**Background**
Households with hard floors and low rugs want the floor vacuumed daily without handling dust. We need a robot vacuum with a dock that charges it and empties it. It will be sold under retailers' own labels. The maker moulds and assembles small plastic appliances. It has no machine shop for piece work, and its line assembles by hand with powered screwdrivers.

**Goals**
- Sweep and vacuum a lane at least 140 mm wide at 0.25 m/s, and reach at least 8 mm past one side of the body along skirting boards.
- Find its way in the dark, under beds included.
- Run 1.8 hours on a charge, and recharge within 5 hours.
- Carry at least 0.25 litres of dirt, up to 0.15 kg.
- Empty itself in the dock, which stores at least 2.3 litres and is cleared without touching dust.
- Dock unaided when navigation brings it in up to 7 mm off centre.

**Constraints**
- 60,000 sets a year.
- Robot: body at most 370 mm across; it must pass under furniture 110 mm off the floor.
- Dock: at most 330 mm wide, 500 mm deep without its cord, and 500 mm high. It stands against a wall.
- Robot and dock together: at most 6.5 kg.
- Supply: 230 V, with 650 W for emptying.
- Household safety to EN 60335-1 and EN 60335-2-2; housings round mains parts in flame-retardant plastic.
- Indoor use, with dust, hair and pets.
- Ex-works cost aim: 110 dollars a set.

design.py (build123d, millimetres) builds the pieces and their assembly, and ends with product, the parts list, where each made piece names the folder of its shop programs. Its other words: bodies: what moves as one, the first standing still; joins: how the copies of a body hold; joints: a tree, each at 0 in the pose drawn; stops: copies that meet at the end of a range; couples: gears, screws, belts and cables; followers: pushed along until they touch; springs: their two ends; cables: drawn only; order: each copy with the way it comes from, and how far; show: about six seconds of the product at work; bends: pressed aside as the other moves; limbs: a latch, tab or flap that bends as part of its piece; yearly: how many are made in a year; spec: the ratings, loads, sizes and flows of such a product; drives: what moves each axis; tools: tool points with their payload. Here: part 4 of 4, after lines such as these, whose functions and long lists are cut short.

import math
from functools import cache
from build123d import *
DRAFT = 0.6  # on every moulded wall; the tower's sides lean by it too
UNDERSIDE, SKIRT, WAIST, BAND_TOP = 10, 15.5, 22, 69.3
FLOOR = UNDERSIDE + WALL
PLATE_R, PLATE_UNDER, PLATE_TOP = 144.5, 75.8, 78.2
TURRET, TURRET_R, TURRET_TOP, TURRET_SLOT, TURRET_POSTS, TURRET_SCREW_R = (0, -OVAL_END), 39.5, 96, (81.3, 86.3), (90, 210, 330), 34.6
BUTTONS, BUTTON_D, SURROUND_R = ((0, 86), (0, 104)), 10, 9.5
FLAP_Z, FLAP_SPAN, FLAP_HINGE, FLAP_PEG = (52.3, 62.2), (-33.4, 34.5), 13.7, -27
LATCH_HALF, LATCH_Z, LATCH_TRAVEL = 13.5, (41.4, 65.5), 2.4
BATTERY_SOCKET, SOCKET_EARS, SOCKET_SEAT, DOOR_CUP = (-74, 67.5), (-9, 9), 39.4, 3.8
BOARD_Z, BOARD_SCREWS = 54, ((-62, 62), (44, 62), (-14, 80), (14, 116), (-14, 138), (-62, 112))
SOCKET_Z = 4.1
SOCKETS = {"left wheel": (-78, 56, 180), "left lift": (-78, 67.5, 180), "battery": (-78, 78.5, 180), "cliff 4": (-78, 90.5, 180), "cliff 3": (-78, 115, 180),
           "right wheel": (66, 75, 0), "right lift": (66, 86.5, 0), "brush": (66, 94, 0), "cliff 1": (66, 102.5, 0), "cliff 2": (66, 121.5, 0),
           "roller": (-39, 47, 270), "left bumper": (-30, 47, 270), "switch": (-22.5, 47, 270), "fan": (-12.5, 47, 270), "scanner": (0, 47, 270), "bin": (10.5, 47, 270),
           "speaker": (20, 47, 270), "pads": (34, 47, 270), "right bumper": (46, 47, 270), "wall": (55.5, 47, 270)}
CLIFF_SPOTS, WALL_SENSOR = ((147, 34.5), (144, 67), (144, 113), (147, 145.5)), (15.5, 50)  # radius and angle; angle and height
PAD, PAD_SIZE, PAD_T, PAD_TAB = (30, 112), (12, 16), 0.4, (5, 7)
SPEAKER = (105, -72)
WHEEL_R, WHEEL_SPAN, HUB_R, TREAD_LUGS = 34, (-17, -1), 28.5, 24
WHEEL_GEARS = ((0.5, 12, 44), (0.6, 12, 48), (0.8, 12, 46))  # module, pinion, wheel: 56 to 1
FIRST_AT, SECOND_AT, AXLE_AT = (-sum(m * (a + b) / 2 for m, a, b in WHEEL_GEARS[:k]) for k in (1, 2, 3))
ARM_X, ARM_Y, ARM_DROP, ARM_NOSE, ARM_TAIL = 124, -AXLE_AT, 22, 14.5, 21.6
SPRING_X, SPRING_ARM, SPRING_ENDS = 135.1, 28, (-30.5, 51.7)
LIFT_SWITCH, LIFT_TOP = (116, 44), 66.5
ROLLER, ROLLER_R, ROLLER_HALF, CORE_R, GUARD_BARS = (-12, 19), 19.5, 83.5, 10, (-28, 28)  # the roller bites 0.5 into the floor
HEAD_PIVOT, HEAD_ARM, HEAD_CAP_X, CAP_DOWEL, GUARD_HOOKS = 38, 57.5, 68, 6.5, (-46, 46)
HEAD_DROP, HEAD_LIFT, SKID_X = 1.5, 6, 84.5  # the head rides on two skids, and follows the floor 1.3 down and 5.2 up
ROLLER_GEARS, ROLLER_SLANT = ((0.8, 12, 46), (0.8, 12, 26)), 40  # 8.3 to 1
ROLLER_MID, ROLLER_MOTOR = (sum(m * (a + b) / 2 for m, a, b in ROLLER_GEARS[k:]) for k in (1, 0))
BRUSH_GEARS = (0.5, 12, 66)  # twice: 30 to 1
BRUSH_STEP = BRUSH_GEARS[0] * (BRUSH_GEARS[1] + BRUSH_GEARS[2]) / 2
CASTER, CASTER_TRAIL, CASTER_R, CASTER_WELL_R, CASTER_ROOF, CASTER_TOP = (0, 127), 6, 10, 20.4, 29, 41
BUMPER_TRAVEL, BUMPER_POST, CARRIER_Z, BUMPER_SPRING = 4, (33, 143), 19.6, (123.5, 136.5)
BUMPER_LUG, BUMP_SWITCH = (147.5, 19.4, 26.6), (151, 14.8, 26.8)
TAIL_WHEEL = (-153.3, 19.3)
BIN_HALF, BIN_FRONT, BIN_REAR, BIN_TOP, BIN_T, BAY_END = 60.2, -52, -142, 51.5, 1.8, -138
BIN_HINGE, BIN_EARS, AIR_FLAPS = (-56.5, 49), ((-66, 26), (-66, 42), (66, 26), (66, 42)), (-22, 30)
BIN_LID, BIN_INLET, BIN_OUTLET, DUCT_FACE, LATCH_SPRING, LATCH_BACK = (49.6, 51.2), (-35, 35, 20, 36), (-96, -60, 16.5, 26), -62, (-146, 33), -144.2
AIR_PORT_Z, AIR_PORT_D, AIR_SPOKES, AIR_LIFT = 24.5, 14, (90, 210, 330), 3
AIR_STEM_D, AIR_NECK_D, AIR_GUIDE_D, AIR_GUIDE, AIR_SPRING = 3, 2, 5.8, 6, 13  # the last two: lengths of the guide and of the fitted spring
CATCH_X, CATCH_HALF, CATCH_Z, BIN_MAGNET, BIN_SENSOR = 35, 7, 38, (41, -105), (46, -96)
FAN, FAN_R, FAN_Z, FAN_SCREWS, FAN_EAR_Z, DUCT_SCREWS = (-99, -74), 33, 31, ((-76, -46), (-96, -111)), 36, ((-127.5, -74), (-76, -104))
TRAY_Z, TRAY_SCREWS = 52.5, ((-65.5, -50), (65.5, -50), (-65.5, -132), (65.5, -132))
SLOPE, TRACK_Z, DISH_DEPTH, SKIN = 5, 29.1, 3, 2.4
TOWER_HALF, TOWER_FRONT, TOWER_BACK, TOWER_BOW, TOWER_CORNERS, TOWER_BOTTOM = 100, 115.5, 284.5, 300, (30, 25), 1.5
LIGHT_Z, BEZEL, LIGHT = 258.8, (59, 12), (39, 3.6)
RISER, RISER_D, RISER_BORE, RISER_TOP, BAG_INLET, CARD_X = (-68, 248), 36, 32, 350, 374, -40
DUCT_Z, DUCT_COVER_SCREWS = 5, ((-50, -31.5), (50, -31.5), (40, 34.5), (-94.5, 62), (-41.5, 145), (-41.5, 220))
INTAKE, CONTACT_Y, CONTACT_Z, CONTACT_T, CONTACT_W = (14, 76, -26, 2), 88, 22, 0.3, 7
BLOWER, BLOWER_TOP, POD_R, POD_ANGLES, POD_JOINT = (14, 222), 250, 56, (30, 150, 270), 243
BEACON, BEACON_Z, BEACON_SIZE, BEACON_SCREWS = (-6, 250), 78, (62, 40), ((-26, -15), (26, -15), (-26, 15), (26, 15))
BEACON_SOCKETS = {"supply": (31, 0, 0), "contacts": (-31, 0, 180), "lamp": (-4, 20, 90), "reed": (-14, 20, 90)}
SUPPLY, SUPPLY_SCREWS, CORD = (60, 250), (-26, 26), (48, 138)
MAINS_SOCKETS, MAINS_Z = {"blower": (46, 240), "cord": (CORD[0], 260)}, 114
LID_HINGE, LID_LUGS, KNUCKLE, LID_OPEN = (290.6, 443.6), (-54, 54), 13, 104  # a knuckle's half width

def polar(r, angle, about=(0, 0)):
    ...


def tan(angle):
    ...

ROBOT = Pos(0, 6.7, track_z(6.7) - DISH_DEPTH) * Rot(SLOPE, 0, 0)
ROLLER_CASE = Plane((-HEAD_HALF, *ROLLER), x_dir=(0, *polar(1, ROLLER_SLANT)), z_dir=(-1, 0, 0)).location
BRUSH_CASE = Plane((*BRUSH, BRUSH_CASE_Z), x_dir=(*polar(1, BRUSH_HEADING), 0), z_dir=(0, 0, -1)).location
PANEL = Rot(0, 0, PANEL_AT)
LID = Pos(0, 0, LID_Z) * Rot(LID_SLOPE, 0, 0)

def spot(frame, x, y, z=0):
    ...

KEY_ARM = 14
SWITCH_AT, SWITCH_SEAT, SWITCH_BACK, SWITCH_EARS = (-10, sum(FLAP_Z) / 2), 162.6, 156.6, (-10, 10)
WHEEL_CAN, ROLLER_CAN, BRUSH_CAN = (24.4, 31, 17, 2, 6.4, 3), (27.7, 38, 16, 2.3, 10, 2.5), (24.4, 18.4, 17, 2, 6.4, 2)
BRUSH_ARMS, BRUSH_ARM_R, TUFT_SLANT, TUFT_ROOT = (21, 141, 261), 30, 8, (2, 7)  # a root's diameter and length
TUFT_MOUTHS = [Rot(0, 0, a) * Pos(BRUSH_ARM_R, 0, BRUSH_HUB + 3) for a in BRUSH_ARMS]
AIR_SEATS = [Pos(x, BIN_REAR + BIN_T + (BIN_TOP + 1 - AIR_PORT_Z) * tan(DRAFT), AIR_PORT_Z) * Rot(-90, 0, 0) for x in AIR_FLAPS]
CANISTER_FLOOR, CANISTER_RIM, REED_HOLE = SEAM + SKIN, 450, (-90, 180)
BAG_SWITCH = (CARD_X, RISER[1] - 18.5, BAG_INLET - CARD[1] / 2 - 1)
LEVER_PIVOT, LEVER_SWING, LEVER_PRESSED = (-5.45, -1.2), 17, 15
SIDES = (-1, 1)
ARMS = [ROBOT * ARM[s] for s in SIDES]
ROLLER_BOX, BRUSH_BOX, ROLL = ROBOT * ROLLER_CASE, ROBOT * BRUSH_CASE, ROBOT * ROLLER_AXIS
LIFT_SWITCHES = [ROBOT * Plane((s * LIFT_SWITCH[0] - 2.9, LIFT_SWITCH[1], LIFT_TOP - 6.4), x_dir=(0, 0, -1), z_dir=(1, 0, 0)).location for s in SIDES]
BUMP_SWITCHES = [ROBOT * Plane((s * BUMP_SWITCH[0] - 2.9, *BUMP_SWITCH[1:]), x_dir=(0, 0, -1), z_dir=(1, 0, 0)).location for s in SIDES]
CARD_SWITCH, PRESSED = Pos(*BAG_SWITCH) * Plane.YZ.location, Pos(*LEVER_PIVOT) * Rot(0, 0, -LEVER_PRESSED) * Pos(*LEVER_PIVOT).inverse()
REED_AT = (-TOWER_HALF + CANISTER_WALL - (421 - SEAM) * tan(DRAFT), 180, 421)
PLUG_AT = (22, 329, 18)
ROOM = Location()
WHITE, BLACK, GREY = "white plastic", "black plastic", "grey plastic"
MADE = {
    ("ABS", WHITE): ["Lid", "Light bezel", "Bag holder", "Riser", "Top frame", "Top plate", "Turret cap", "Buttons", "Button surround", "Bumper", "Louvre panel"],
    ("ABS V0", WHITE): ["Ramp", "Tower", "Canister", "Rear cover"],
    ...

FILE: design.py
STANDARD = {
    "TAPPING 2.9x9.5": ["Beacon screw", "Module screw", "Tower screw", "Panel screw", "Canister screw", "Holder screw", "Pod screw", "Wheel screw", "Hood screw", "Pivot screw", "Brush drive screw", "Fan screw", "Tray screw", "Board screw", "Guide screw", "Frame screw"],
    "TAPPING 2.2x6.5": ["Duct cover screw", "Base screw", "Contact screw", "Door screw", "Arm screw", "Head screw", "Roller cover screw", "Brush cover screw", "Fan duct screw", "Scanner screw", "Plate screw", "Band screw", "Socket screw", "Switch screw"],
    "TAPPING 2.2x9.5": ["Brush screw", "Bumper screw", "Turret screw", "Cover screw"], "TAPPING 2.9x25": ["Trim screw"],
    "ISO7045 M2x4": ["Brush motor screw"], "ISO7045 M2.5x5": ["Motor screw"], "ISO7045 M3x5": ["Wheel motor screw"], "ISO2338 2x14": ["Gear pin"], "ISO2338 2x18": ["Tail axle"],
    "BEARING 688": ["Wheel bearing outer", "Wheel bearing inner"], "BEARING 6800": ["Socket bearing outer", "Socket bearing inner"], "BEARING 684": ["Cap bearing outer", "Cap bearing inner"],
    "DIN6799 3.2": ["Caster clip"], "FOOT 10x3": ["Foot"], "MAGNET 10x3": ["Lid magnet", "Bin magnet"], "LED 3": ["Status lamp"],
}


def unit(name, material, finish, grams, **more):
    return {"bought": name, "material": material, "finish": finish, "grams": grams, **more}


def motor_unit(piece, name, can, grams, shaft_grams):
    threads = [{"male": False, "d": can[5], "pitch": {2: 0.4, 2.5: 0.45, 3: 0.5}[can[5]], "from": [0, s * can[2] / 2, 0], "to": [0, s * can[2] / 2, -4]} for s in SIDES]
    return {f"{piece} motor": unit(name, "steel", "zinc steel", grams, threads=threads), f"{piece} rotor": unit(name, "steel", "steel", shaft_grams)}


FAN_NAME, SCANNER_NAME, SWITCH_NAME = "brushless motor 14.4 V 22 W with suction fan and driver", "laser scanner 5 V 2 W with its motor and belt", "lever microswitch 30 V 0.1 A"
BLOWER_NAME = "vacuum blower motor 230 V 650 W with thermal cut-out"
BAG_NAME = "nonwoven dust bag 2.6 l with card collar and rubber flap"
BOUGHT = {
    **motor_unit("Wheel", "DC motor 370, 12 V 3 W, 5600 rpm, with Hall encoder", WHEEL_CAN, 53, 3),
    **motor_unit("Roller", "DC motor 385, 14.4 V 12 W, 11500 rpm", ROLLER_CAN, 70, 1.7),
    **motor_unit("Brush", "DC motor 310, 12 V 1.2 W, 6500 rpm", BRUSH_CAN, 28, 0.7),
    "Fan": unit(FAN_NAME, "PBT-GF30", BLACK, 90), "Fan rotor": unit(FAN_NAME, "steel", "zinc steel", 35),
    "Scanner": unit(SCANNER_NAME, "ABS", BLACK, 115), "Scanner head": unit(SCANNER_NAME, "ABS", "#808080 plastic", 60),
    "Blower": unit(BLOWER_NAME, "steel", "zinc steel", 560), "Blower rotor": unit(BLOWER_NAME, "steel", "steel", 290),
    "Microswitch": unit(SWITCH_NAME, "PBT-GF30", BLACK, 0.5), "Switch lever": unit(SWITCH_NAME, "stainless spring steel 301", "steel", 0.1),
    "Battery": unit("lithium-ion battery pack 4S 18650, 14.4 V 2600 mAh, with protection board, thermistor and three blade contacts", "PVC", "#1e6fd0 plastic", 200),
    "Battery socket": unit("three-pole blade battery connector 30 V 10 A", "PA6", BLACK, 2),
    "Cliff sensor": unit("infrared reflex sensor 3.3 V 0.05 W", "PC", BLACK, 2), "Wall sensor": unit("infrared reflex sensor 3.3 V 0.05 W", "PC", BLACK, 2),
    "Speaker": unit("speaker 28 mm 8 ohm 1 W", "steel", BLACK, 7), "Power switch": unit("slide switch 30 V 0.3 A", "steel", BLACK, 1),
    "Bristle strip": unit("row of nine staple-set nylon tufts 2.6 x 11", "PA6", BLACK, 0.8), "Bristle tuft": unit("staple-set nylon bristle tuft 2 x 61", "PA6", BLACK, 0.25, flexible=True),
    "Pleated filter": unit("pleated HEPA filter 79 x 35.5 x 10", "card", "white paper", 8), "Mesh screen": unit("framed polyester mesh 79 x 35.5", "PP", GREY, 2),
    "Lid pin": unit("knurled pin 3 x 32", "steel", "steel", 1.8), "Bin lid pin": unit("knurled pin 2 x 8", "steel", "steel", 0.2), "Caster axle": unit("knurled pin 2 x 18", "steel", "steel", 0.45),
    "Guide washer": unit("ISO7093 M3 large washer", "steel", "zinc steel", 0.35),
    "Power module": unit("enclosed power module 230 V to 19 V 1 A, with fuse, filter and blower relay", "PC V0", BLACK, 130),
    "Lid sensor": unit("reed switch 30 V 0.1 A", "ABS", WHITE, 2), "Bin sensor": unit("reed switch 30 V 0.1 A", "ABS", WHITE, 2),
    "Riser grommet": unit("rubber grommet 35 x 40", "rubber EPDM", "black rubber", 3), "Lead grommet": unit("rubber grommet 2.4 x 6", "rubber EPDM", "black rubber", 0.3),
    "Cord grip": unit("strain relief cord clamp and grommet 6 x 12", "PA6", BLACK, 1.5), "Mains plug": unit("mains plug CEE 7/17 250 V 16 A, moulded on its cord", "PVC", BLACK, 40),
    "Dust bag": unit(BAG_NAME, "fabric", "white fabric", 22), "Bag flap": unit(BAG_NAME, "rubber EPDM", "black rubber", 0.7),
}
pieces = {name: {"folder": name.lower().replace(" ", "_"), "material": material, "finish": finish} for (material, finish), names in MADE.items() for name in names}
pieces |= {name: {"bought": standard} for standard, names in STANDARD.items() for name in names} | BOUGHT
pieces["Dock contact"]["flexible"] = True
pieces["Tail wheel"] = pieces["Caster wheel"]


def n(name, *numbers):
    return [f"{name}-{k}" for k in numbers]


def all_of(name, count):
    return n(name, *range(1, count + 1))


def one(*names):
    return [f"{name}-1" for name in names]


def way(frame, x, y, z):
    return [round(v, 6) for v in Vector(spot(frame, x, y, z)) - frame.position]


def hinge(name, on, frame, at, axis, **more):
    return {"name": name, "type": "hinge", "on": on, "moves": name, "at": spot(frame, *at), "axis": way(frame, *axis), **more}


def slide(name, on, at, axis, travel, **more):
    return hinge(name, on, ROBOT, at, axis, range=[0, travel], **more) | {"type": "slide"}


def mesh(follows, drive, ratio, a, b):
    return {"follows": follows, "drive": drive, "ratio": ratio, "between": [a, b]}


def put(copies, frame=None, direction=(0, 0, 1), travel=40):
    return {"put": [copies] if isinstance(copies, str) else copies} | ({"from": way(frame, *direction), "travel": travel} if frame else {})


def group(name, *steps):
    return {"group": name, "steps": list(steps)}


ROOM, X, Y, Z = Location(), (1, 0, 0), (0, 1, 0), (0, 0, 1)
LEFT, BACK, BELOW = (-1, 0, 0), (0, -1, 0), (0, 0, -1)
ratio = lambda gears: -gears[2] / gears[1]
bodies = {
    "dock": one("Ramp"),
    "lid": one("Lid", "Lid gasket", "Lid magnet"),
    "blower": one("Blower rotor"),
    "bag": one("Dust bag", "Bag flap"),
    "bag lever": n("Switch lever", 5),
    "robot": one("Chassis", "Wall sensor", "Speaker", "Battery pad", "Battery", "Battery socket", "Battery door", "Outlet sleeve", "Bin sensor", "Left hood", "Right hood", "Brush gear case", "Brush gear cover", "Brush motor", "Fan duct", "Bin gasket", "Fan gasket", "Fan", "Exhaust duct", "Scanner tray", "Scanner", "Main board", "Top frame", "Louvre panel", "Switch flap", "Power switch", "Grey ring", "Top plate", "Button surround", "Buttons", "Turret cap")
    + n("Gear pin", 6)
    + [copy for name, count in {"Charging pad": 2, "Cliff sensor": 4, "Door screw": 2, "Socket screw": 2, "Switch screw": 2, "Brush motor screw": 2, "Trim weight": 1, "Trim screw": 2, "Hood screw": 6, "Suspension spring": 2, "Microswitch": 4, "Pivot cap": 2, "Pivot screw": 2, "Brush cover screw": 3, "Brush drive screw": 2, "Fan duct screw": 2, "Fan screw": 2, "Tray screw": 4, "Scanner screw": 4, "Board screw": 6, "Bumper spring": 2, "Guide washer": 2, "Guide screw": 2, "Frame screw": 6, "Plate screw": 6, "Turret screw": 3}.items() for copy in all_of(name, count)],
    "caster": one("Caster fork", "Caster stem", "Caster clip", "Caster axle"),
    "caster wheel": one("Caster wheel"),
    "head": one("Cleaning head", "Roller guard", "Scraper lip", "Roller gear case", "Roller gear cover", "Roller motor", "Socket bearing outer", "Cap bearing outer", "Roller cap") + all_of("Head screw", 2) + all_of("Roller cover screw", 3) + all_of("Motor screw", 2) + n("Gear pin", 5),
    "roller": one("Socket gear", "Socket bearing inner", "Roller core", "Roller blades", "Roller plug", "Cap bearing inner") + all_of("Bristle strip", 6),
    "roller mid gear": one("Roller mid gear"),
    "roller rotor": one("Roller rotor", "Roller pinion"),
    "side brush": one("Brush gear", "Brush hub", "Brush screw") + all_of("Bristle tuft", 3),
    "brush mid gear": one("Brush mid gear"),
    "brush rotor": ["Brush rotor-1", "Motor pinion-3"],
    "fan": one("Fan rotor"),
    "scanner": one("Scanner head"),
    "bumper": one("Bumper", "Bumper window", "Bumper strip", "Bumper carrier") + all_of("Bumper screw", 4),
    "bin": one("Bin", "Pleated filter", "Foam filter", "Mesh screen", "Rear band", "Latch spring", "Tail axle") + all_of("Flap spring", 2) + all_of("Bin lid pin", 2) + all_of("Band screw", 4),
    "bin lid": one("Bin lid", "Bin lid seal", "Bin magnet"),
    "tail wheel": one("Tail wheel"),
    "latch": one("Bin latch"),
}
RAMP_RUN, DRIVE_OFF, BIN_OUT, BAG_OUT, BIN_LID_OPEN, CATCH_BEND = 200, 302, 100, 100, 96, 5

joints = [
    hinge("lid", "dock", ROOM, (0, *LID_HINGE), LEFT, range=[0, LID_OPEN], holds_by="hand"),
    hinge("blower", "dock", ROOM, (*BLOWER, BLOWER_TOP - 60), Z),
    hinge("bag", "dock", ROOM, (CARD_X + 2, RISER[1], BAG_INLET), Z, range=[0, BAG_OUT], comes_out=True, holds_by="hand", after={"lid": LID_OPEN}) | {"type": "slide"},
    hinge("bag lever", "dock", CARD_SWITCH, (*LEVER_PIVOT, 2.9), BELOW, range=[-LEVER_PRESSED, LEVER_SWING - LEVER_PRESSED]),
    hinge("robot", "dock", ROBOT, (0, 0, WHEEL_R), BACK, about=LEFT, range={"slide": [0, DRIVE_OFF], "turn": [0, SLOPE]}, loose=True) | {"type": "turn-slide"},
    # struck at a side, the bumper also yaws a little in its two slots
    slide("bumper", "robot", (0, BUMPER_POST[1], CARRIER_Z + 1), BACK, BUMPER_TRAVEL),
    slide("bin", "robot", (0, -95, 30), BACK, BIN_OUT, comes_out=True, after={"latch": LATCH_TRAVEL}),
    slide("latch", "bin", (0, -163, 54), BELOW, LATCH_TRAVEL),
    hinge("bin lid", "bin", ROBOT, (0, *BIN_HINGE), LEFT, range=[0, BIN_LID_OPEN], holds_by="hand", after={"latch": LATCH_TRAVEL, "bin": BIN_OUT + 20, "lid catch": CATCH_BEND}),
    hinge("tail wheel", "bin", ROBOT, (0, *TAIL_WHEEL), LEFT),
    hinge("caster", "robot", ROBOT, (*CASTER, 35), Z),
    hinge("caster wheel", "caster", ROBOT, (0, CASTER[1] - CASTER_TRAIL, CASTER_R), LEFT),
    hinge("head", "robot", ROBOT, (0, HEAD_PIVOT, ROLLER[1]), LEFT, range=[-HEAD_DROP, HEAD_LIFT], holds_by="load", lifted=True),
    hinge("roller", "head", ROLLER_BOX, (0, 0, 0), Z),
    hinge("roller mid gear", "head", ROLLER_BOX, (ROLLER_MID, 0, 7), Z),
    hinge("roller rotor", "head", ROLLER_BOX, (ROLLER_MOTOR, 0, 0), Z),
    hinge("side brush", "robot", BRUSH_BOX, (0, 0, 16), Z),
    hinge("brush mid gear", "robot", BRUSH_BOX, (BRUSH_STEP, 0, 7), Z),
    hinge("brush rotor", "robot", BRUSH_BOX, (2 * BRUSH_STEP, 0, 0), Z),
    hinge("fan", "robot", ROBOT, (*FAN, FAN_Z + 20), Z),
    hinge("scanner", "robot", ROBOT, (*TURRET, 68), Z),
]
couples = [
    mesh("roller mid gear", "roller", ratio(ROLLER_GEARS[1]), "Roller mid gear-1", "Socket gear-1"),
    mesh("roller rotor", "roller mid gear", ratio(ROLLER_GEARS[0]), "Roller pinion-1", "Roller mid gear-1"),
    mesh("brush mid gear", "side brush", ratio(BRUSH_GEARS), "Brush mid gear-1", "Brush gear-1"),
    mesh("brush rotor", "brush mid gear", ratio(BRUSH_GEARS), "Motor pinion-3", "Brush mid gear-1"),
]
drives = [
    {"joint": "roller", "by": one("Roller motor", "Roller rotor"), "rated": 0.05, "peak": 0.28, "speed": 6800},
    {"joint": "side brush", "by": one("Brush motor", "Brush rotor"), "rated": 0.03, "peak": 0.12, "speed": 1080},
    {"joint": "scanner", "by": one("Scanner", "Scanner head"), "rated": 0.002, "peak": 0.008, "speed": 1800},
    {"joint": "fan", "by": one("Fan", "Fan rotor"), "rated": 0.009, "peak": 0.02, "speed": 108000},
    {"joint": "blower", "by": one("Blower", "Blower rotor"), "rated": 0.13, "peak": 0.4, "speed": 180000},
]
stops = [
    {"joint": "lid", "at": LID_OPEN, "between": one("Lid", "Canister")},
    {"joint": "head", "at": -HEAD_DROP, "between": one("Cleaning head", "Chassis")},
    {"joint": "head", "at": HEAD_LIFT, "between": one("Cleaning head", "Scanner tray")},
    *({"joint": "bumper", "at": at, "between": one("Bumper carrier", "Chassis")} for at in (0, BUMPER_TRAVEL)),
    *({"joint": "latch", "at": at, "between": one("Bin latch", "Rear band")} for at in (0, LATCH_TRAVEL)),
    {"joint": "bag", "at": 0, "between": one("Dust bag", "Bag holder")},
    {"joint": "bin", "at": 0, "between": one("Bin", "Chassis")},
    {"joint": "bin lid", "at": BIN_LID_OPEN, "between": one("Bin lid", "Bin")},
]
springs = [{"copy": "Latch spring-1", "from": ["bin", spot(ROBOT, 0, *LATCH_SPRING)], "to": ["latch", spot(ROBOT, 0, LATCH_SPRING[0], LATCH_Z[0] + LATCH_TRAVEL)]}]
keys = [{"name": name, "of": "Buttons-1", "box": [[-6, y - 6, BOARD_Z], [KEY_ARM - 0.2, y + 6, PLATE_TOP + 2]], "at": spot(ROBOT, KEY_ARM - 0.2, y, PLATE_UNDER - 1), "axis": way(ROBOT, *BACK), "range": [0, 2.6]}
        for name, (_, y) in zip(("start key", "home key"), BUTTONS)]
flap = {"name": "switch flap", "of": "Switch flap-1", "box": [[158, FLAP_SPAN[0], FLAP_Z[0]], [170, FLAP_HINGE, FLAP_Z[1]]], "at": spot(ROBOT * PANEL, 166.2, FLAP_HINGE, SWITCH_AT[1]), "axis": way(ROBOT, *Z), "range": [0, 90]}
catch = {"name": "lid catch", "of": "Bin lid-1", "box": [[CATCH_X - 5, BIN_REAR - 3, CATCH_Z - 3], [CATCH_X + 5, BIN_REAR, BIN_LID[0] - 0.4]], "at": spot(ROBOT, CATCH_X, BIN_REAR - 1.8, BIN_LID[0] - 0.4), "axis": way(ROBOT, *LEFT), "range": [0, CATCH_BEND]}
JOINS = {
    "glue": [("Ramp-1", one("Intake seal", "Riser")), ("Base plate-1", all_of("Foot", 6)), ("Duct cover-1", one("Duct gasket")), ("Bag holder-1", one("Collar gasket", "Riser gasket") + n("Microswitch", 5)), ("Canister-1", one("Blower gasket", "Lid sensor", "Light bezel")), ("Dust bag-1", one("Bag flap")),
             ("Light guide-1", one("Light bezel", "Status lamp")), ("Lid-1", one("Lid gasket", "Lid magnet")), ("Chassis-1", all_of("Cliff sensor", 4) + all_of("Charging pad", 2) + n("Microswitch", 3, 4) + one("Wall sensor", "Speaker", "Battery pad")),
             ("Roller core-1", one("Roller plug")), ("Roller guard-1", one("Scraper lip")), ("Fan duct-1", one("Bin gasket", "Fan gasket")), ("Bumper-1", one("Bumper window", "Bumper strip")), ("Scanner tray-1", one("Bin sensor")),
             ("Louvre panel-1", one("Switch flap")), ("Bin lid-1", one("Bin lid seal", "Bin magnet")), ("Left hood-1", n("Microswitch", 1)), ("Right hood-1", n("Microswitch", 2))],
    "press": [("Canister-1", all_of("Lid pin", 2) + one("Riser grommet", "Lead grommet", "Blower filter")), ("Blower pod-1", one("Exhaust foam")), ("Caster fork-1", one("Caster stem", "Caster axle")), ("Bin-1", all_of("Bin lid pin", 2)),
              ("Roller gear case-1", ["Gear pin-5", "Socket bearing outer-1"]), ("Socket gear-1", one("Socket bearing inner")), ("Roller rotor-1", one("Roller pinion")),
              ("Roller plug-1", one("Cap bearing inner")), ("Roller cap-1", one("Cap bearing outer")), ("Brush gear case-1", n("Gear pin", 6)), ("Brush rotor-1", n("Motor pinion", 3)), ("Fan-1", one("Exhaust duct")),
              ("Roller core-1", all_of("Bristle strip", 6)), ("Brush hub-1", all_of("Bristle tuft", 3))],
    "weld": [("Top frame-1", one("Louvre panel")), ("Top plate-1", one("Button surround", "Buttons"))],
    "overmould": [("Roller core-1", one("Roller blades"))],
    "snap": [("Cleaning head-1", one("Roller guard")), ("Rear cover-1", one("Cord grip"))],
}
joins = [[b, a, how] for how, sets in JOINS.items() for a, others in sets for b in others]
bends = [[f"Dock contact-{k}", f"Charging pad-{k}"] for k in (1, 2)]
bends += [["Intake seal-1", other] for other in one("Roller guard", "Scraper lip", "Caster wheel", "Roller blades") + all_of("Bristle strip", 6)]
bends += [[tuft, other] for tuft in all_of("Bristle tuft", 3) for other in one("Intake seal", "Ramp", "Tower") + n("Dock contact", 2)] + [one("Roller blades", "Ramp")]
bends += [one("Outlet sleeve", other) for other in ("Cleaning head", "Roller guard", "Bin")] + [one("Bin lid seal", "Bin")]
# A switch's own spring keeps its lever against what presses it.
followers = [{"joint": "bag lever", "between": ["Switch lever-5", "Dust bag-1"], "toward": -1}]
order = []

for k, side, s, arm in zip((1, 2), ("left", "right"), SIDES, ARMS):
    case, hood = f"{side.title()} arm case-1", f"{side.title()} hood-1"
    my = lambda *names: [f"{name}-{k}" for name in names]
    pins, motor_screws, cover_screws = n("Gear pin", 2 * k - 1, 2 * k), n("Wheel motor screw", 2 * k - 1, 2 * k), n("Arm screw", 3 * k - 2, 3 * k - 1, 3 * k)
    bodies |= {f"{side} arm": [case, *my("Arm cover", "Wheel motor", "Wheel bearing outer"), *pins, *motor_screws, *cover_screws], f"{side} wheel": my("Axle gear", "Wheel bearing inner", "Wheel hub", "Tyre", "Wheel screw"),
               f"{side} second gear": my("Second gear"), f"{side} first gear": my("First gear"), f"{side} rotor": my("Wheel rotor", "Motor pinion")}
    joints += [hinge(f"{side} arm", "robot", ROBOT, (s * ARM_X, ARM_Y, WHEEL_R), X, range=[0, ARM_DROP], holds_by="load", lifted=True)]
    joints += [hinge(f"{side} {name}", f"{side} arm", arm, (x, 0, 0), (0, 0, -s)) for name, x in (("wheel", AXLE_AT), ("second gear", SECOND_AT), ("first gear", FIRST_AT), ("rotor", 0))]
    couples += [mesh(f"{side} second gear", f"{side} wheel", ratio(WHEEL_GEARS[2]), *my("Second gear", "Axle gear")), mesh(f"{side} first gear", f"{side} second gear", ratio(WHEEL_GEARS[1]), *my("First gear", "Second gear")),
                mesh(f"{side} rotor", f"{side} first gear", ratio(WHEEL_GEARS[0]), *my("Motor pinion", "First gear"))]
    drives += [{"joint": f"{side} wheel", "by": my("Wheel motor", "Wheel rotor"), "rated": 0.17, "peak": 0.7, "speed": 510}]
    stops += [{"joint": f"{side} arm", "at": 0, "between": [case, hood]}, {"joint": f"{side} arm", "at": ARM_DROP, "between": [case, "Chassis-1"]}]
    springs += [{"copy": f"Suspension spring-{k}", **{end: [body, spot(ROBOT, s * SPRING_X, y, WHEEL_R + SPRING_ARM)] for end, body, y in zip(("from", "to"), ("robot", f"{side} arm"), SPRING_ENDS)}},
                {"copy": f"Bumper spring-{k}", **{end: [body, spot(ROBOT, s * BUMPER_POST[0], y, (CARRIER_Z + WAIST) / 2)] for end, body, y in zip(("from", "to"), ("robot", "bumper"), BUMPER_SPRING)}}]
    joins += [[part, case, "press"] for part in pins + my("Wheel bearing outer")] + [[*my("Wheel bearing inner", "Axle gear"), "press"], [*my("Motor pinion", "Wheel rotor"), "press"], [*my("Tyre", "Wheel hub"), "overmould"]]
    for name, lever, switch, presser in ((f"{side} lift lever", k, LIFT_SWITCHES[k - 1], case), (f"{side} bumper lever", k + 2, BUMP_SWITCHES[k - 1], "Bumper carrier-1")):
        bodies[name] = n("Switch lever", lever)
        joints += [hinge(name, "robot", switch, (*LEVER_PIVOT, 2.9), BELOW, range=[0, LEVER_SWING])]
        followers += [{"joint": name, "between": [*bodies[name], presser], "toward": -1}]
    order += [
        group(f"{side} wheel", put(my("Wheel hub")), {"put": my("Tyre"), "in_place": "poured"}),
        group(f"{side} arm", put(case), put(my("Wheel bearing outer", "Wheel bearing inner"), arm), put(pins, arm), put(my("Wheel motor", "Wheel rotor"), arm, BELOW), put(motor_screws, arm), put(my("Motor pinion"), arm),
              put(my("Axle gear"), arm), put(my("First gear"), arm), put(my("Second gear"), arm), put(my("Arm cover"), arm), put(cover_screws, arm), put(f"@{side} wheel", arm, BELOW), put(my("Wheel screw"), arm, BELOW)),
        group(f"{side} hood", put(hood), put(my("Microswitch", "Switch lever"), ROBOT, BELOW, 45)),
    ]

for k, side, at in zip((1, 2), ("left", "right"), AIR_SEATS):
    name, (rubber, stem, spring) = f"{side} air flap", (f"{piece}-{k}" for piece in ("Air flap", "Flap stem", "Flap spring"))
    bodies[name] = [stem, rubber]
    joints += [slide(name, "bin", spot(at, 0, 0, -AIR_GUIDE / 2), Y, AIR_LIFT)]
    stops += [{"joint": name, "at": 0, "between": [rubber, "Bin-1"]}, {"joint": name, "at": AIR_LIFT, "between": [stem, "Bin-1"]}]
    springs += [{"copy": spring, "from": ["bin", spot(ROBOT * at, 0, 0, -AIR_GUIDE)], "to": [name, spot(ROBOT * at, 0, 0, -AIR_GUIDE - AIR_SPRING)]}]
    joins += [[rubber, stem, "snap"]]
    order += [group(f"{side} flap stem", put(stem), put(spring, ROBOT, Y))]

joints.sort(key=lambda joint: "range" not in joint)  # first those with a range, then those that turn all round
order += [
    group("roller", put("Roller core-1"), {"put": one("Roller blades"), "in_place": "poured"}, put(n("Bristle strip", 1, 2, 3), ROLL), put(n("Bristle strip", 4, 5, 6), ROLL, BELOW), put("Roller plug-1", ROLL, X),
          put(one("Cap bearing outer", "Cap bearing inner"), ROLL, X), put("Roller cap-1", ROLL, X)),
    group("roller drive", put("Roller gear case-1"), put(one("Socket bearing outer", "Socket bearing inner"), ROLLER_BOX), put("Gear pin-5", ROLLER_BOX), put(one("Roller motor", "Roller rotor"), ROLLER_BOX, BELOW),
          put(all_of("Motor screw", 2), ROLLER_BOX), put("Roller pinion-1", ROLLER_BOX), put("Socket gear-1", ROLLER_BOX)),
    group("head", put("Cleaning head-1"), put("@roller", ROBOT, BELOW, 50), put("@roller drive", ROLLER_BOX, Z, 60), put(all_of("Head screw", 2), ROLLER_BOX), put("Roller mid gear-1", ROLLER_BOX), put("Roller gear cover-1", ROLLER_BOX),
          put(all_of("Roller cover screw", 3), ROLLER_BOX), put("Outlet sleeve-1", ROBOT, BACK), put("Roller guard-1", ROBOT, BELOW), put("Scraper lip-1", ROBOT, BELOW)),
    group("brush drive", put("Brush gear case-1"), put("Gear pin-6", BRUSH_BOX), put(one("Brush motor", "Brush rotor"), BRUSH_BOX, BELOW), put(all_of("Brush motor screw", 2), BRUSH_BOX), put("Motor pinion-3", BRUSH_BOX),
          put("Brush mid gear-1", BRUSH_BOX), put("Brush gear-1", BRUSH_BOX), put("Brush gear cover-1", BRUSH_BOX), put(all_of("Brush cover screw", 3), BRUSH_BOX)),
    group("side brush", put("Brush hub-1"), *(put(tuft, BRUSH_BOX * at * Rot(0, -TUFT_SLANT, 0), X, 20) for tuft, at in zip(all_of("Bristle tuft", 3), TUFT_MOUTHS))),
    group("caster", put("Caster fork-1"), put("Caster stem-1", ROBOT, BELOW), put("Caster wheel-1", ROBOT, BELOW), put("Caster axle-1", ROBOT, X)),
    group("fan duct", put("Fan duct-1"), put("Bin gasket-1", ROBOT, X), put("Fan gasket-1", ROBOT)),
    group("fan", put(one("Fan", "Fan rotor")), put("Exhaust duct-1", ROBOT * PANEL, X)),
    group("bumper", put("Bumper-1"), put("Bumper window-1", ROBOT, Y, 170), put("Bumper strip-1", ROBOT, Y, 170), put("Bumper carrier-1", ROBOT, BELOW), put(all_of("Bumper screw", 4), ROBOT, BELOW)),
    group("panel", put("Louvre panel-1"), put("Switch flap-1", ROBOT * PANEL, X), put("Power switch-1", ROBOT * PANEL, LEFT), put(all_of("Switch screw", 2), ROBOT * PANEL, LEFT)),
    group("plate", put("Top plate-1"), put("Button surround-1", ROBOT), put("Buttons-1", ROBOT, BELOW), put("Turret cap-1", ROBOT), put(all_of("Turret screw", 3), ROBOT, BELOW)),
    group("top", put("Top frame-1"), put("@panel", ROBOT, BELOW, 60), put("Grey ring-1", ROBOT), put("@plate", ROBOT), put(all_of("Plate screw", 6), ROBOT, BELOW)),
    group("tail wheel", put("Tail wheel-1"), put("Tail axle-1", ROBOT, X)),
    group("band", put("Rear band-1"), put("Bin latch-1", ROBOT, Y, 60), put("Latch spring-1", ROBOT, Y, 60), put("@tail wheel", ROBOT, Y, 60)),
    group("bin lid", put("Bin lid-1"), put("Bin magnet-1", ROBOT, BELOW)),
    group("bin", put("Bin-1"), put("@left flap stem", ROBOT, BACK), put("@right flap stem", ROBOT, BACK), {"put": all_of("Air flap", 2), "path": [way(ROBOT, 0, 8, 0), way(ROBOT, 0, 0, 55)]},
          put("Pleated filter-1", ROBOT), put("Mesh screen-1", ROBOT), put("Foam filter-1", ROBOT), put("@bin lid", ROBOT), put("Bin lid seal-1", ROBOT), put("Bin lid pin-1", ROBOT, LEFT), put("Bin lid pin-2", ROBOT, X),
          put("@band", ROBOT, BACK, 60), put(all_of("Band screw", 4), ROBOT, Y, 100)),
    group("robot", put("Chassis-1"), put(all_of("Charging pad", 2), ROBOT, BELOW), put(all_of("Cliff sensor", 4) + one("Speaker", "Battery socket"), ROBOT, Z, 70), put(all_of("Socket screw", 2), ROBOT), put("@caster", ROBOT, BELOW, 50),
          *(put([f"Microswitch-{k}", f"Switch lever-{k}"], ROBOT, Z, 60) for k in (3, 4)),
          {"put": one("Caster clip"), "path": [way(ROBOT, -8, 0, 0), way(ROBOT, 0, 0, 40)]},
          put("@head", ROBOT, Z, 80), put(all_of("Pivot cap", 2), ROBOT, Z, 60), put(all_of("Pivot screw", 2), ROBOT, Z, 60),
          *(step for side in ("left", "right") for step in (put(f"@{side} arm", ROBOT, Z, 80), put(f"@{side} hood", ROBOT, Z, 60))), put(all_of("Hood screw", 6), ROBOT, Z, 60), put(all_of("Suspension spring", 2), ROBOT),
          put("@brush drive", ROBOT, Z, 70), put(all_of("Brush drive screw", 2), ROBOT, Z, 60), put("Wall sensor-1", ROBOT), put("@fan duct", ROBOT, Z, 70), put(all_of("Fan duct screw", 2), ROBOT, Z, 60), put("@fan", ROBOT, Z, 60), put(all_of("Fan screw", 2), ROBOT, Z, 60),
          put("Scanner tray-1", ROBOT), put(all_of("Tray screw", 4), ROBOT), put("Bin sensor-1", ROBOT), put(one("Scanner", "Scanner head"), ROBOT), put(all_of("Scanner screw", 4), ROBOT),
          put("@bumper", ROBOT, Z, 90), put(all_of("Bumper spring", 2), ROBOT, Z, 70), put(all_of("Guide washer", 2), ROBOT, Z, 70), put(all_of("Guide screw", 2), ROBOT, Z, 70),
          {"put": one("Trim weight"), "path": [way(ROBOT, 0, 0, 23.5), way(ROBOT, 0, -8, 0), way(ROBOT, 0, 0, 40)]}, put(all_of("Trim screw", 2), ROBOT, Z, 70),
          {"put": one("Main board"), "path": [way(ROBOT, 0, 0, 2), way(ROBOT, 0, -6, 0), way(ROBOT, 0, 0, 40)]}, put(all_of("Board screw", 6), ROBOT), put("@bin", ROBOT, BACK, 130),
          put("@top", ROBOT, Z, 90), put(all_of("Frame screw", 6), ROBOT, BELOW, 70),
          put("Battery pad-1", ROBOT, BELOW), put("Battery-1", ROBOT, BELOW), put("Battery door-1", ROBOT, BELOW), put(all_of("Door screw", 2), ROBOT, BELOW), put("@side brush", ROBOT, BELOW), put("Brush screw-1", ROBOT, BELOW)),
    group("tower", put("Tower-1"), put("Black panel-1", ROOM, BACK, 120), put(all_of("Panel screw", 2), ROOM, BELOW, 60)),
    group("rear cover", put("Rear cover-1"), put("Cord grip-1", ROOM, Y)),
    group("light", put("Light bezel-1"), put("Light guide-1", ROOM, Y), put("Status lamp-1", ROOM, Y)),
    group("pod", put("Blower pod-1"), put("Blower mount-1", ROOM, Z, 100), put("Exhaust foam-1", ROOM), put(one("Blower", "Blower rotor"), ROOM, Z, 100)),
    group("canister", put("Canister-1"), put("@light", ROOM, (0, tan(DRAFT), -1), 95), put(one("Riser grommet", "Lead grommet"), ROOM, BELOW, 95), put("Blower gasket-1", ROOM, BELOW, 95), put("@pod", ROOM, BELOW, 95), put(all_of("Pod screw", 3), ROOM, BELOW, 100), put(one("Blower filter", "Lid sensor"), ROOM, Z, 200)),
    group("lid", put("Lid-1"), put("Lid magnet-1", LID, BELOW), put("Lid gasket-1", LID, BELOW)),
    group("duct cover", put("Duct cover-1"), put("Duct gasket-1", ROOM)),
    group("bag holder", put("Bag holder-1"), put("Collar gasket-1", ROOM, X), put("Riser gasket-1", ROOM, BELOW), put(["Microswitch-5", "Switch lever-5"], ROOM, X)),
    # the screw in the duct cover's round hole goes in first
    put("Ramp-1"), put("@duct cover", ROOM, BELOW), put("Duct cover screw-4", ROOM, BELOW), put(n("Duct cover screw", 1, 2, 3, 5, 6), ROOM, BELOW), put(all_of("Dock contact", 2), ROOM, BELOW, 55), put(all_of("Contact screw", 2), ROOM, BELOW),
    put("Intake seal-1", ROOM), put(one("Beacon board", "Power module", "Riser"), ROOM, Z, 70), put(all_of("Beacon screw", 4) + all_of("Module screw", 2), ROOM, Z, 90), put("@tower", ROOM, Z, 360), put(all_of("Tower screw", 4), ROOM, BELOW),
    put("Base plate-1", ROOM, BELOW), put(all_of("Base screw", 6), ROOM, BELOW), put(all_of("Foot", 6), ROOM, BELOW),
    put("@canister", ROOM, Z, 210), put(all_of("Canister screw", 4), ROOM, Z, 300),
    # the leads of blower, lamp, switches and cord are plugged in through the hatch, before its cover goes on
    put("@rear cover", ROOM, Y), put(all_of("Cover screw", 4), ROOM, Y), put("@bag holder", ROOM, Z, 150), put("Holder screw-1", ROOM, Z, 160), put(one("Dust bag", "Bag flap"), ROOM, Z, 190), put("@lid", ROOM), put("Lid pin-1", ROOM, LEFT, 60), put("Lid pin-2", ROOM, X, 60),
    put("Mains plug-1", ROOM, Y), {"put": ["@robot"], "path": [way(ROBOT, 0, 0, 12), way(ROBOT, 0, -340, 0)]},
]


def cable(d, finish, frame, body, *path, first=None):
    """A cable along straight runs, with a bend of ample radius at each corner. first: the body that its start rides on."""
    at = [Vector(spot(frame, *p)) for p in path]
    runs = [b - a for a, b in zip(at, at[1:])]
    legs = [0, *(3.4 * d * tan(a.get_angle(b) / 2) + d / 2 for a, b in zip(runs, runs[1:])), 0]
    through = []
    for start, run, before, after in zip(at, runs, legs, legs[1:]):
        along, spare = run.normalized(), run.length - before - after
        stations = (before, run.length - after) if spare > 1 else (run.length * before / (before + after),)
        through += [[body, [round(v, 2) for v in start + along * s], [round(v, 4) for v in along]] for s in stations]
    through[0][0] = first or body
    return {"d": d, "finish": finish, "through": through}


def into(socket, run, aside=0):
    """The last straight of a lead, into its socket on one of the boards."""
    (x, y, facing), z = (SOCKETS[socket], BOARD_Z) if socket in SOCKETS else (BEACON_SOCKETS[socket], BEACON_Z)
    mouth = polar(aside, facing + 90, (x, y) if socket in SOCKETS else (BEACON[0] + x, BEACON[1] + y))
    return [(*polar(r, facing, mouth), z + SOCKET_Z) for r in (run, 0)]


def robot_lead(d, finish, *path, first=None):
    return cable(d, f"{finish} plastic", ROBOT, "robot", *path, first=first)


def dock_lead(d, finish, *path):
    return cable(d, f"{finish} plastic", ROOM, "dock", *path)


def loom(lead, colours, *path):
    """Single wires side by side, one of each colour."""
    wires = []
    for k, colour in enumerate(colours):
        aside = Vector(1, 1, 1) * 0.8 * (k - (len(colours) - 1) / 2)
        at = [Vector(p) + aside for p in path]
        for end, inner in ((0, 1), (-1, -2)):
            along = (at[end] - at[inner]).normalized()
            at[end] -= along * aside.dot(along)
        wires.append(lead(1, colour, *map(tuple, at)))
    return wires


def upright(at, *heights):
    return [(*at, z) for z in heights]


# Robot. Battery 14.4 V, through its blade socket, a JST VH plug (10 A each) and an 8 A fuse, switched by a MOSFET that the power switch turns on; 3 A in cleaning, 8 A with all motors stalled.
#   5 V 3 A step-down, fed through diodes by the battery or by the pads, so that a flat robot starts on its dock; 3.3 V 0.8 A.
#   Pads: 19 V 1 A to a BQ24650, which charges to 16.8 V at 0.8 A by itself, wakes a flat pack, and stops when the thermistor is hot or cold.
#   Wheel motors: a DRV8870 each, limited to 1.5 A, in one six-core lead with the encoder (3.3 V); JST PH, 2 A, like all plugs not named.
#   Roller motor (3 A stalled, JST VH) and side brush motor (0.5 A): low-side MOSFETs with freewheel diodes and resettable fuses, two wires each. A shunt reports a jammed roller.
#   Fan: 14.4 V 1.5 A, speed and tacho lines, four cores. Scanner: 5 V 0.4 A, data and speed lines, four cores.
#   Cliff and wall sensors: 3.3 V, analogue inputs, three cores. Speaker: 5 V amplifier. Lift switches, bumper switches and bin sensor: inputs, two cores.
#   Keys, gyro, beacon receivers and the emitter that asks the dock to empty the bin stand on the main board. A key or a lift switch stops all drives; without the bin, fan and roller stay off.
# Dock. 230 V 3 A through the cord to the power module, which has the fuse and the blower's relay, and gives 19 V 1 A.
#   The beacon board makes 5 V, drives the relay, the lamp and the beacons, hears the robot and switches the contacts.
#   Lid sensor and bag switch lie in series on its input: the blower runs only with a bag in and the lid shut.
# Plus is red and goes to pin 1 of its socket; the right contact and the right pad are plus.
# Seen on their shafts, the roller's motor turns anticlockwise and the side brush's clockwise, so that both sweep toward the outlet.
TWO, THREE = ("black", "red"), ("black", "white", "red")
CLIFFS, SENSOR_TOP, LEAD_Z = [polar(*at) for at in CLIFF_SPOTS], FLOOR + 7, BOARD_Z + SOCKET_Z
WALL_LEAD = [spot(Rot(0, 0, WALL_SENSOR[0]), 154.8, -y, WALL_SENSOR[1] + 3) for y in (8.5, 18)]
REED_LEAD, BAG_LEAD = upright((REED_AT[0] + 2.5, REED_AT[1]), REED_AT[2] - 7, 380), [(CARD_X + 3, BAG_SWITCH[1] - y, BAG_SWITCH[2] - 4.5) for y in (6.4, 24)]

cables = [
    *(robot_lead(1.9, colour, (BATTERY_SOCKET[0] - 7, BATTERY_SOCKET[1] - aside * 0.7, 37), (*into("battery", 17, aside)[0][:2], 37), *into("battery", 17, aside))
      for colour, aside in zip(THREE, (3.96, 0, -3.96))),
    robot_lead(2.4, "black", (FAN[0] + 14, FAN[1] + 19, 54), (FAN[0] + 14, -24, 56), *into("fan", 50)),
    *loom(robot_lead, ("red", "white", "yellow", "black"), (0, -14, 60), (0, 0, 60), *into("scanner", 20)),
    *loom(robot_lead, TWO, *(spot(PANEL, SWITCH_SEAT - r, *SWITCH_AT) for r in (6.8, 26)), (-93, -45, LEAD_Z), (-93, -14, LEAD_Z), *into("switch", 44)),
    *loom(robot_lead, TWO, *upright(SPEAKER, SENSOR_TOP, 54), (84, -30, LEAD_Z), *into("speaker", 36)),
    *loom(robot_lead, THREE[::-1], *upright(CLIFFS[0], SENSOR_TOP, LEAD_Z), *into("cliff 1", 22)),
    *loom(robot_lead, THREE[::-1], *upright(CLIFFS[1], SENSOR_TOP, 43), (78, 121.5, 45), *into("cliff 2", 12)),
    *loom(robot_lead, THREE, *upright(CLIFFS[2], SENSOR_TOP, 36), (-96, 115, 43), *into("cliff 3", 18)),
    *loom(robot_lead, THREE, *upright(CLIFFS[3], SENSOR_TOP, LEAD_Z), *into("cliff 4", 12)),
    *loom(robot_lead, THREE[::-1], *WALL_LEAD, (155.5, -14, 60), (146, -48, 66), (94, -48, 66), (86, 12, 66), *into("wall", 16)),
    *loom(robot_lead, TWO, (BIN_SENSOR[0], BIN_SENSOR[1] + 11.5, TRAY_Z + 4.5), (BIN_SENSOR[0], -24, LEAD_Z), *into("bin", 30)),
    dock_lead(6, "black", *upright(MAINS_SOCKETS["cord"], MAINS_Z - 1, CORD[1]), (CORD[0], PLUG_AT[1], CORD[1]), (CORD[0], *PLUG_AT[1:]), PLUG_AT),
    dock_lead(4, "black", *upright(polar(26.5, 0, BLOWER), BLOWER_TOP - 88, 149), *upright(MAINS_SOCKETS["blower"], 136, MAINS_Z - 1)),
    *loom(dock_lead, THREE[::-1], *into("supply", 15)),
    *loom(dock_lead, TWO, *upright((0, TOWER_FRONT + 13), LIGHT_Z - 0.25, 215), (-34, 160, 175), (-34, 232, 146), (BEACON[0] - 4, 277, 110), *into("lamp", 7)),
    dock_lead(1, "red", *((x, y - 2, z) for x, y, z in REED_LEAD), (-86, 184, 330), (-56, 200, 326), *((x - 1.2, y, z) for x, y, z in BAG_LEAD[::-1])),
    *(dock_lead(1, colour, *start, *upright((REED_HOLE[0] + u, REED_HOLE[1]), 300, 215), (u - 60, 190 - u, 175), (u - 40, 232, 146 + u), (BEACON[0] - 14 + u, 277, 110), *into("reed", 7, -u))
      for colour, u, start in (("black", -0.6, REED_LEAD), ("red", 0.6, BAG_LEAD))),
]
for s, side, colour in zip(SIDES, ("left", "right"), TWO):
    x = s * (ARM_X - WHEEL_CAN[1] - 3.4)
    roller_tab, brush_tab = spot(ROLLER_CASE, ROLLER_MOTOR, -9 * s, -ROLLER_CAN[1] - 3), spot(BRUSH_CASE, 2 * BRUSH_STEP - 12, -2 * s, 2 - BRUSH_CAN[1])
    roller_end, pad_end, contact_end = into("roller", 12, -2 * s), into("pads", 11, -s), into("contacts", 7.5, -s)
    cables += [
        robot_lead(2.4, "black", *upright((x, ARM_Y - 13), WHEEL_R + 5, 52), *into(f"{side} wheel", 17 if s < 0 else 24), first=f"{side} arm"),
        *loom(robot_lead, TWO, (s * LIFT_SWITCH[0], LIFT_SWITCH[1] - 6.5, 62.2), (s * LIFT_SWITCH[0], 30, 62.2), (s * 97, 31, 66), *into(f"{side} lift", 19 if s < 0 else 28)),
        *loom(robot_lead, TWO, *((s * BUMP_SWITCH[0], BUMP_SWITCH[1] - y, BUMP_SWITCH[2]) for y in (6.5, 13)), (s * 144.4, 1, 54), (s * 144.4, -43, 62), (s * 98, -43, 62.5), (s * 90, 4, 62.5), *into(f"{side} bumper", 30)),
        robot_lead(1.5, colour, roller_tab, (roller_end[0][0], *roller_tab[1:]), (roller_end[0][0], 24, LEAD_Z), roller_end[1], first="head"),
        robot_lead(1.2, colour, brush_tab, (76, brush_tab[1] - 2, 49), *into("brush", 10, -s)),
        robot_lead(1.4, colour, *upright((s * PAD[0], PAD[1] - 7.5), UNDERSIDE + 6.6, 43 + s), (pad_end[0][0], 80, 44 + s), (*pad_end[0][:2], 44 + s), *pad_end),
        dock_lead(1.4, colour, *upright((s * PAD[0], CONTACT_Y + 7), CONTACT_Z - CONTACT_T, 3.8), (3 * s, 150, 3.8), *upright((3 * s, 216), 3.8, 35), (3 * s, 248 + s, 35), (*contact_end[0][:2], 35), *contact_end),
    ]


def drive_to(travel, turn, seconds):
    rolled = -math.degrees(travel / WHEEL_R)
    return {"robot.slide": travel, "robot.turn": turn, "left wheel": rolled, "right wheel": rolled, "scanner": 720 * seconds}


product = {
    "name": "Robot vacuum with self-emptying dock",
    "yearly": 60000,
    "pieces": pieces, "bodies": bodies, "joins": joins, "joints": joints, "couples": couples, "followers": followers, "drives": drives, "stops": stops, "springs": springs, "limbs": [*keys, flap, catch], "bends": bends, "cables": cables, "order": order,
    "tools": [{"on": "Bin-1", "at": spot(ROBOT, 0, -95, 30), "payload_kg": 0.15}],
    "show": [
        {"move": drive_to(RAMP_RUN, 0, 1), "seconds": 1, "steady": True},
        {"move": drive_to(DRIVE_OFF, SLOPE, 1.5), "seconds": 0.5, "steady": True},
        {"move": {"roller": 1440, "side brush": -720, "fan": 2160, "scanner": 720 * 3, "bumper": BUMPER_TRAVEL}, "seconds": 1.5, "steady": True},
        {"move": drive_to(RAMP_RUN, 0, 3.5) | {"bumper": 0}, "seconds": 0.5, "steady": True},
        {"move": drive_to(0, 0, 4.5), "seconds": 1, "steady": True},
        {"move": {"blower": 2160}, "seconds": 0.6, "steady": True},
        {"move": {"lid": LID_OPEN}, "seconds": 1},
    ],
    "spec": {"grams": 5700, "volts": 230, "watts": 650, "run_hours": 1.8, "flows": [
        {"of": "air", "in": spot(ROBOT, 45, ROLLER[0] - 15, 14), "out": spot(ROBOT, 0, -95, 30)},
        {"of": "air", "in": [-45, ROLLER[0], DUCT_Z + 7], "out": [CARD_X - 3, RISER[1], BAG_INLET]}]},
}
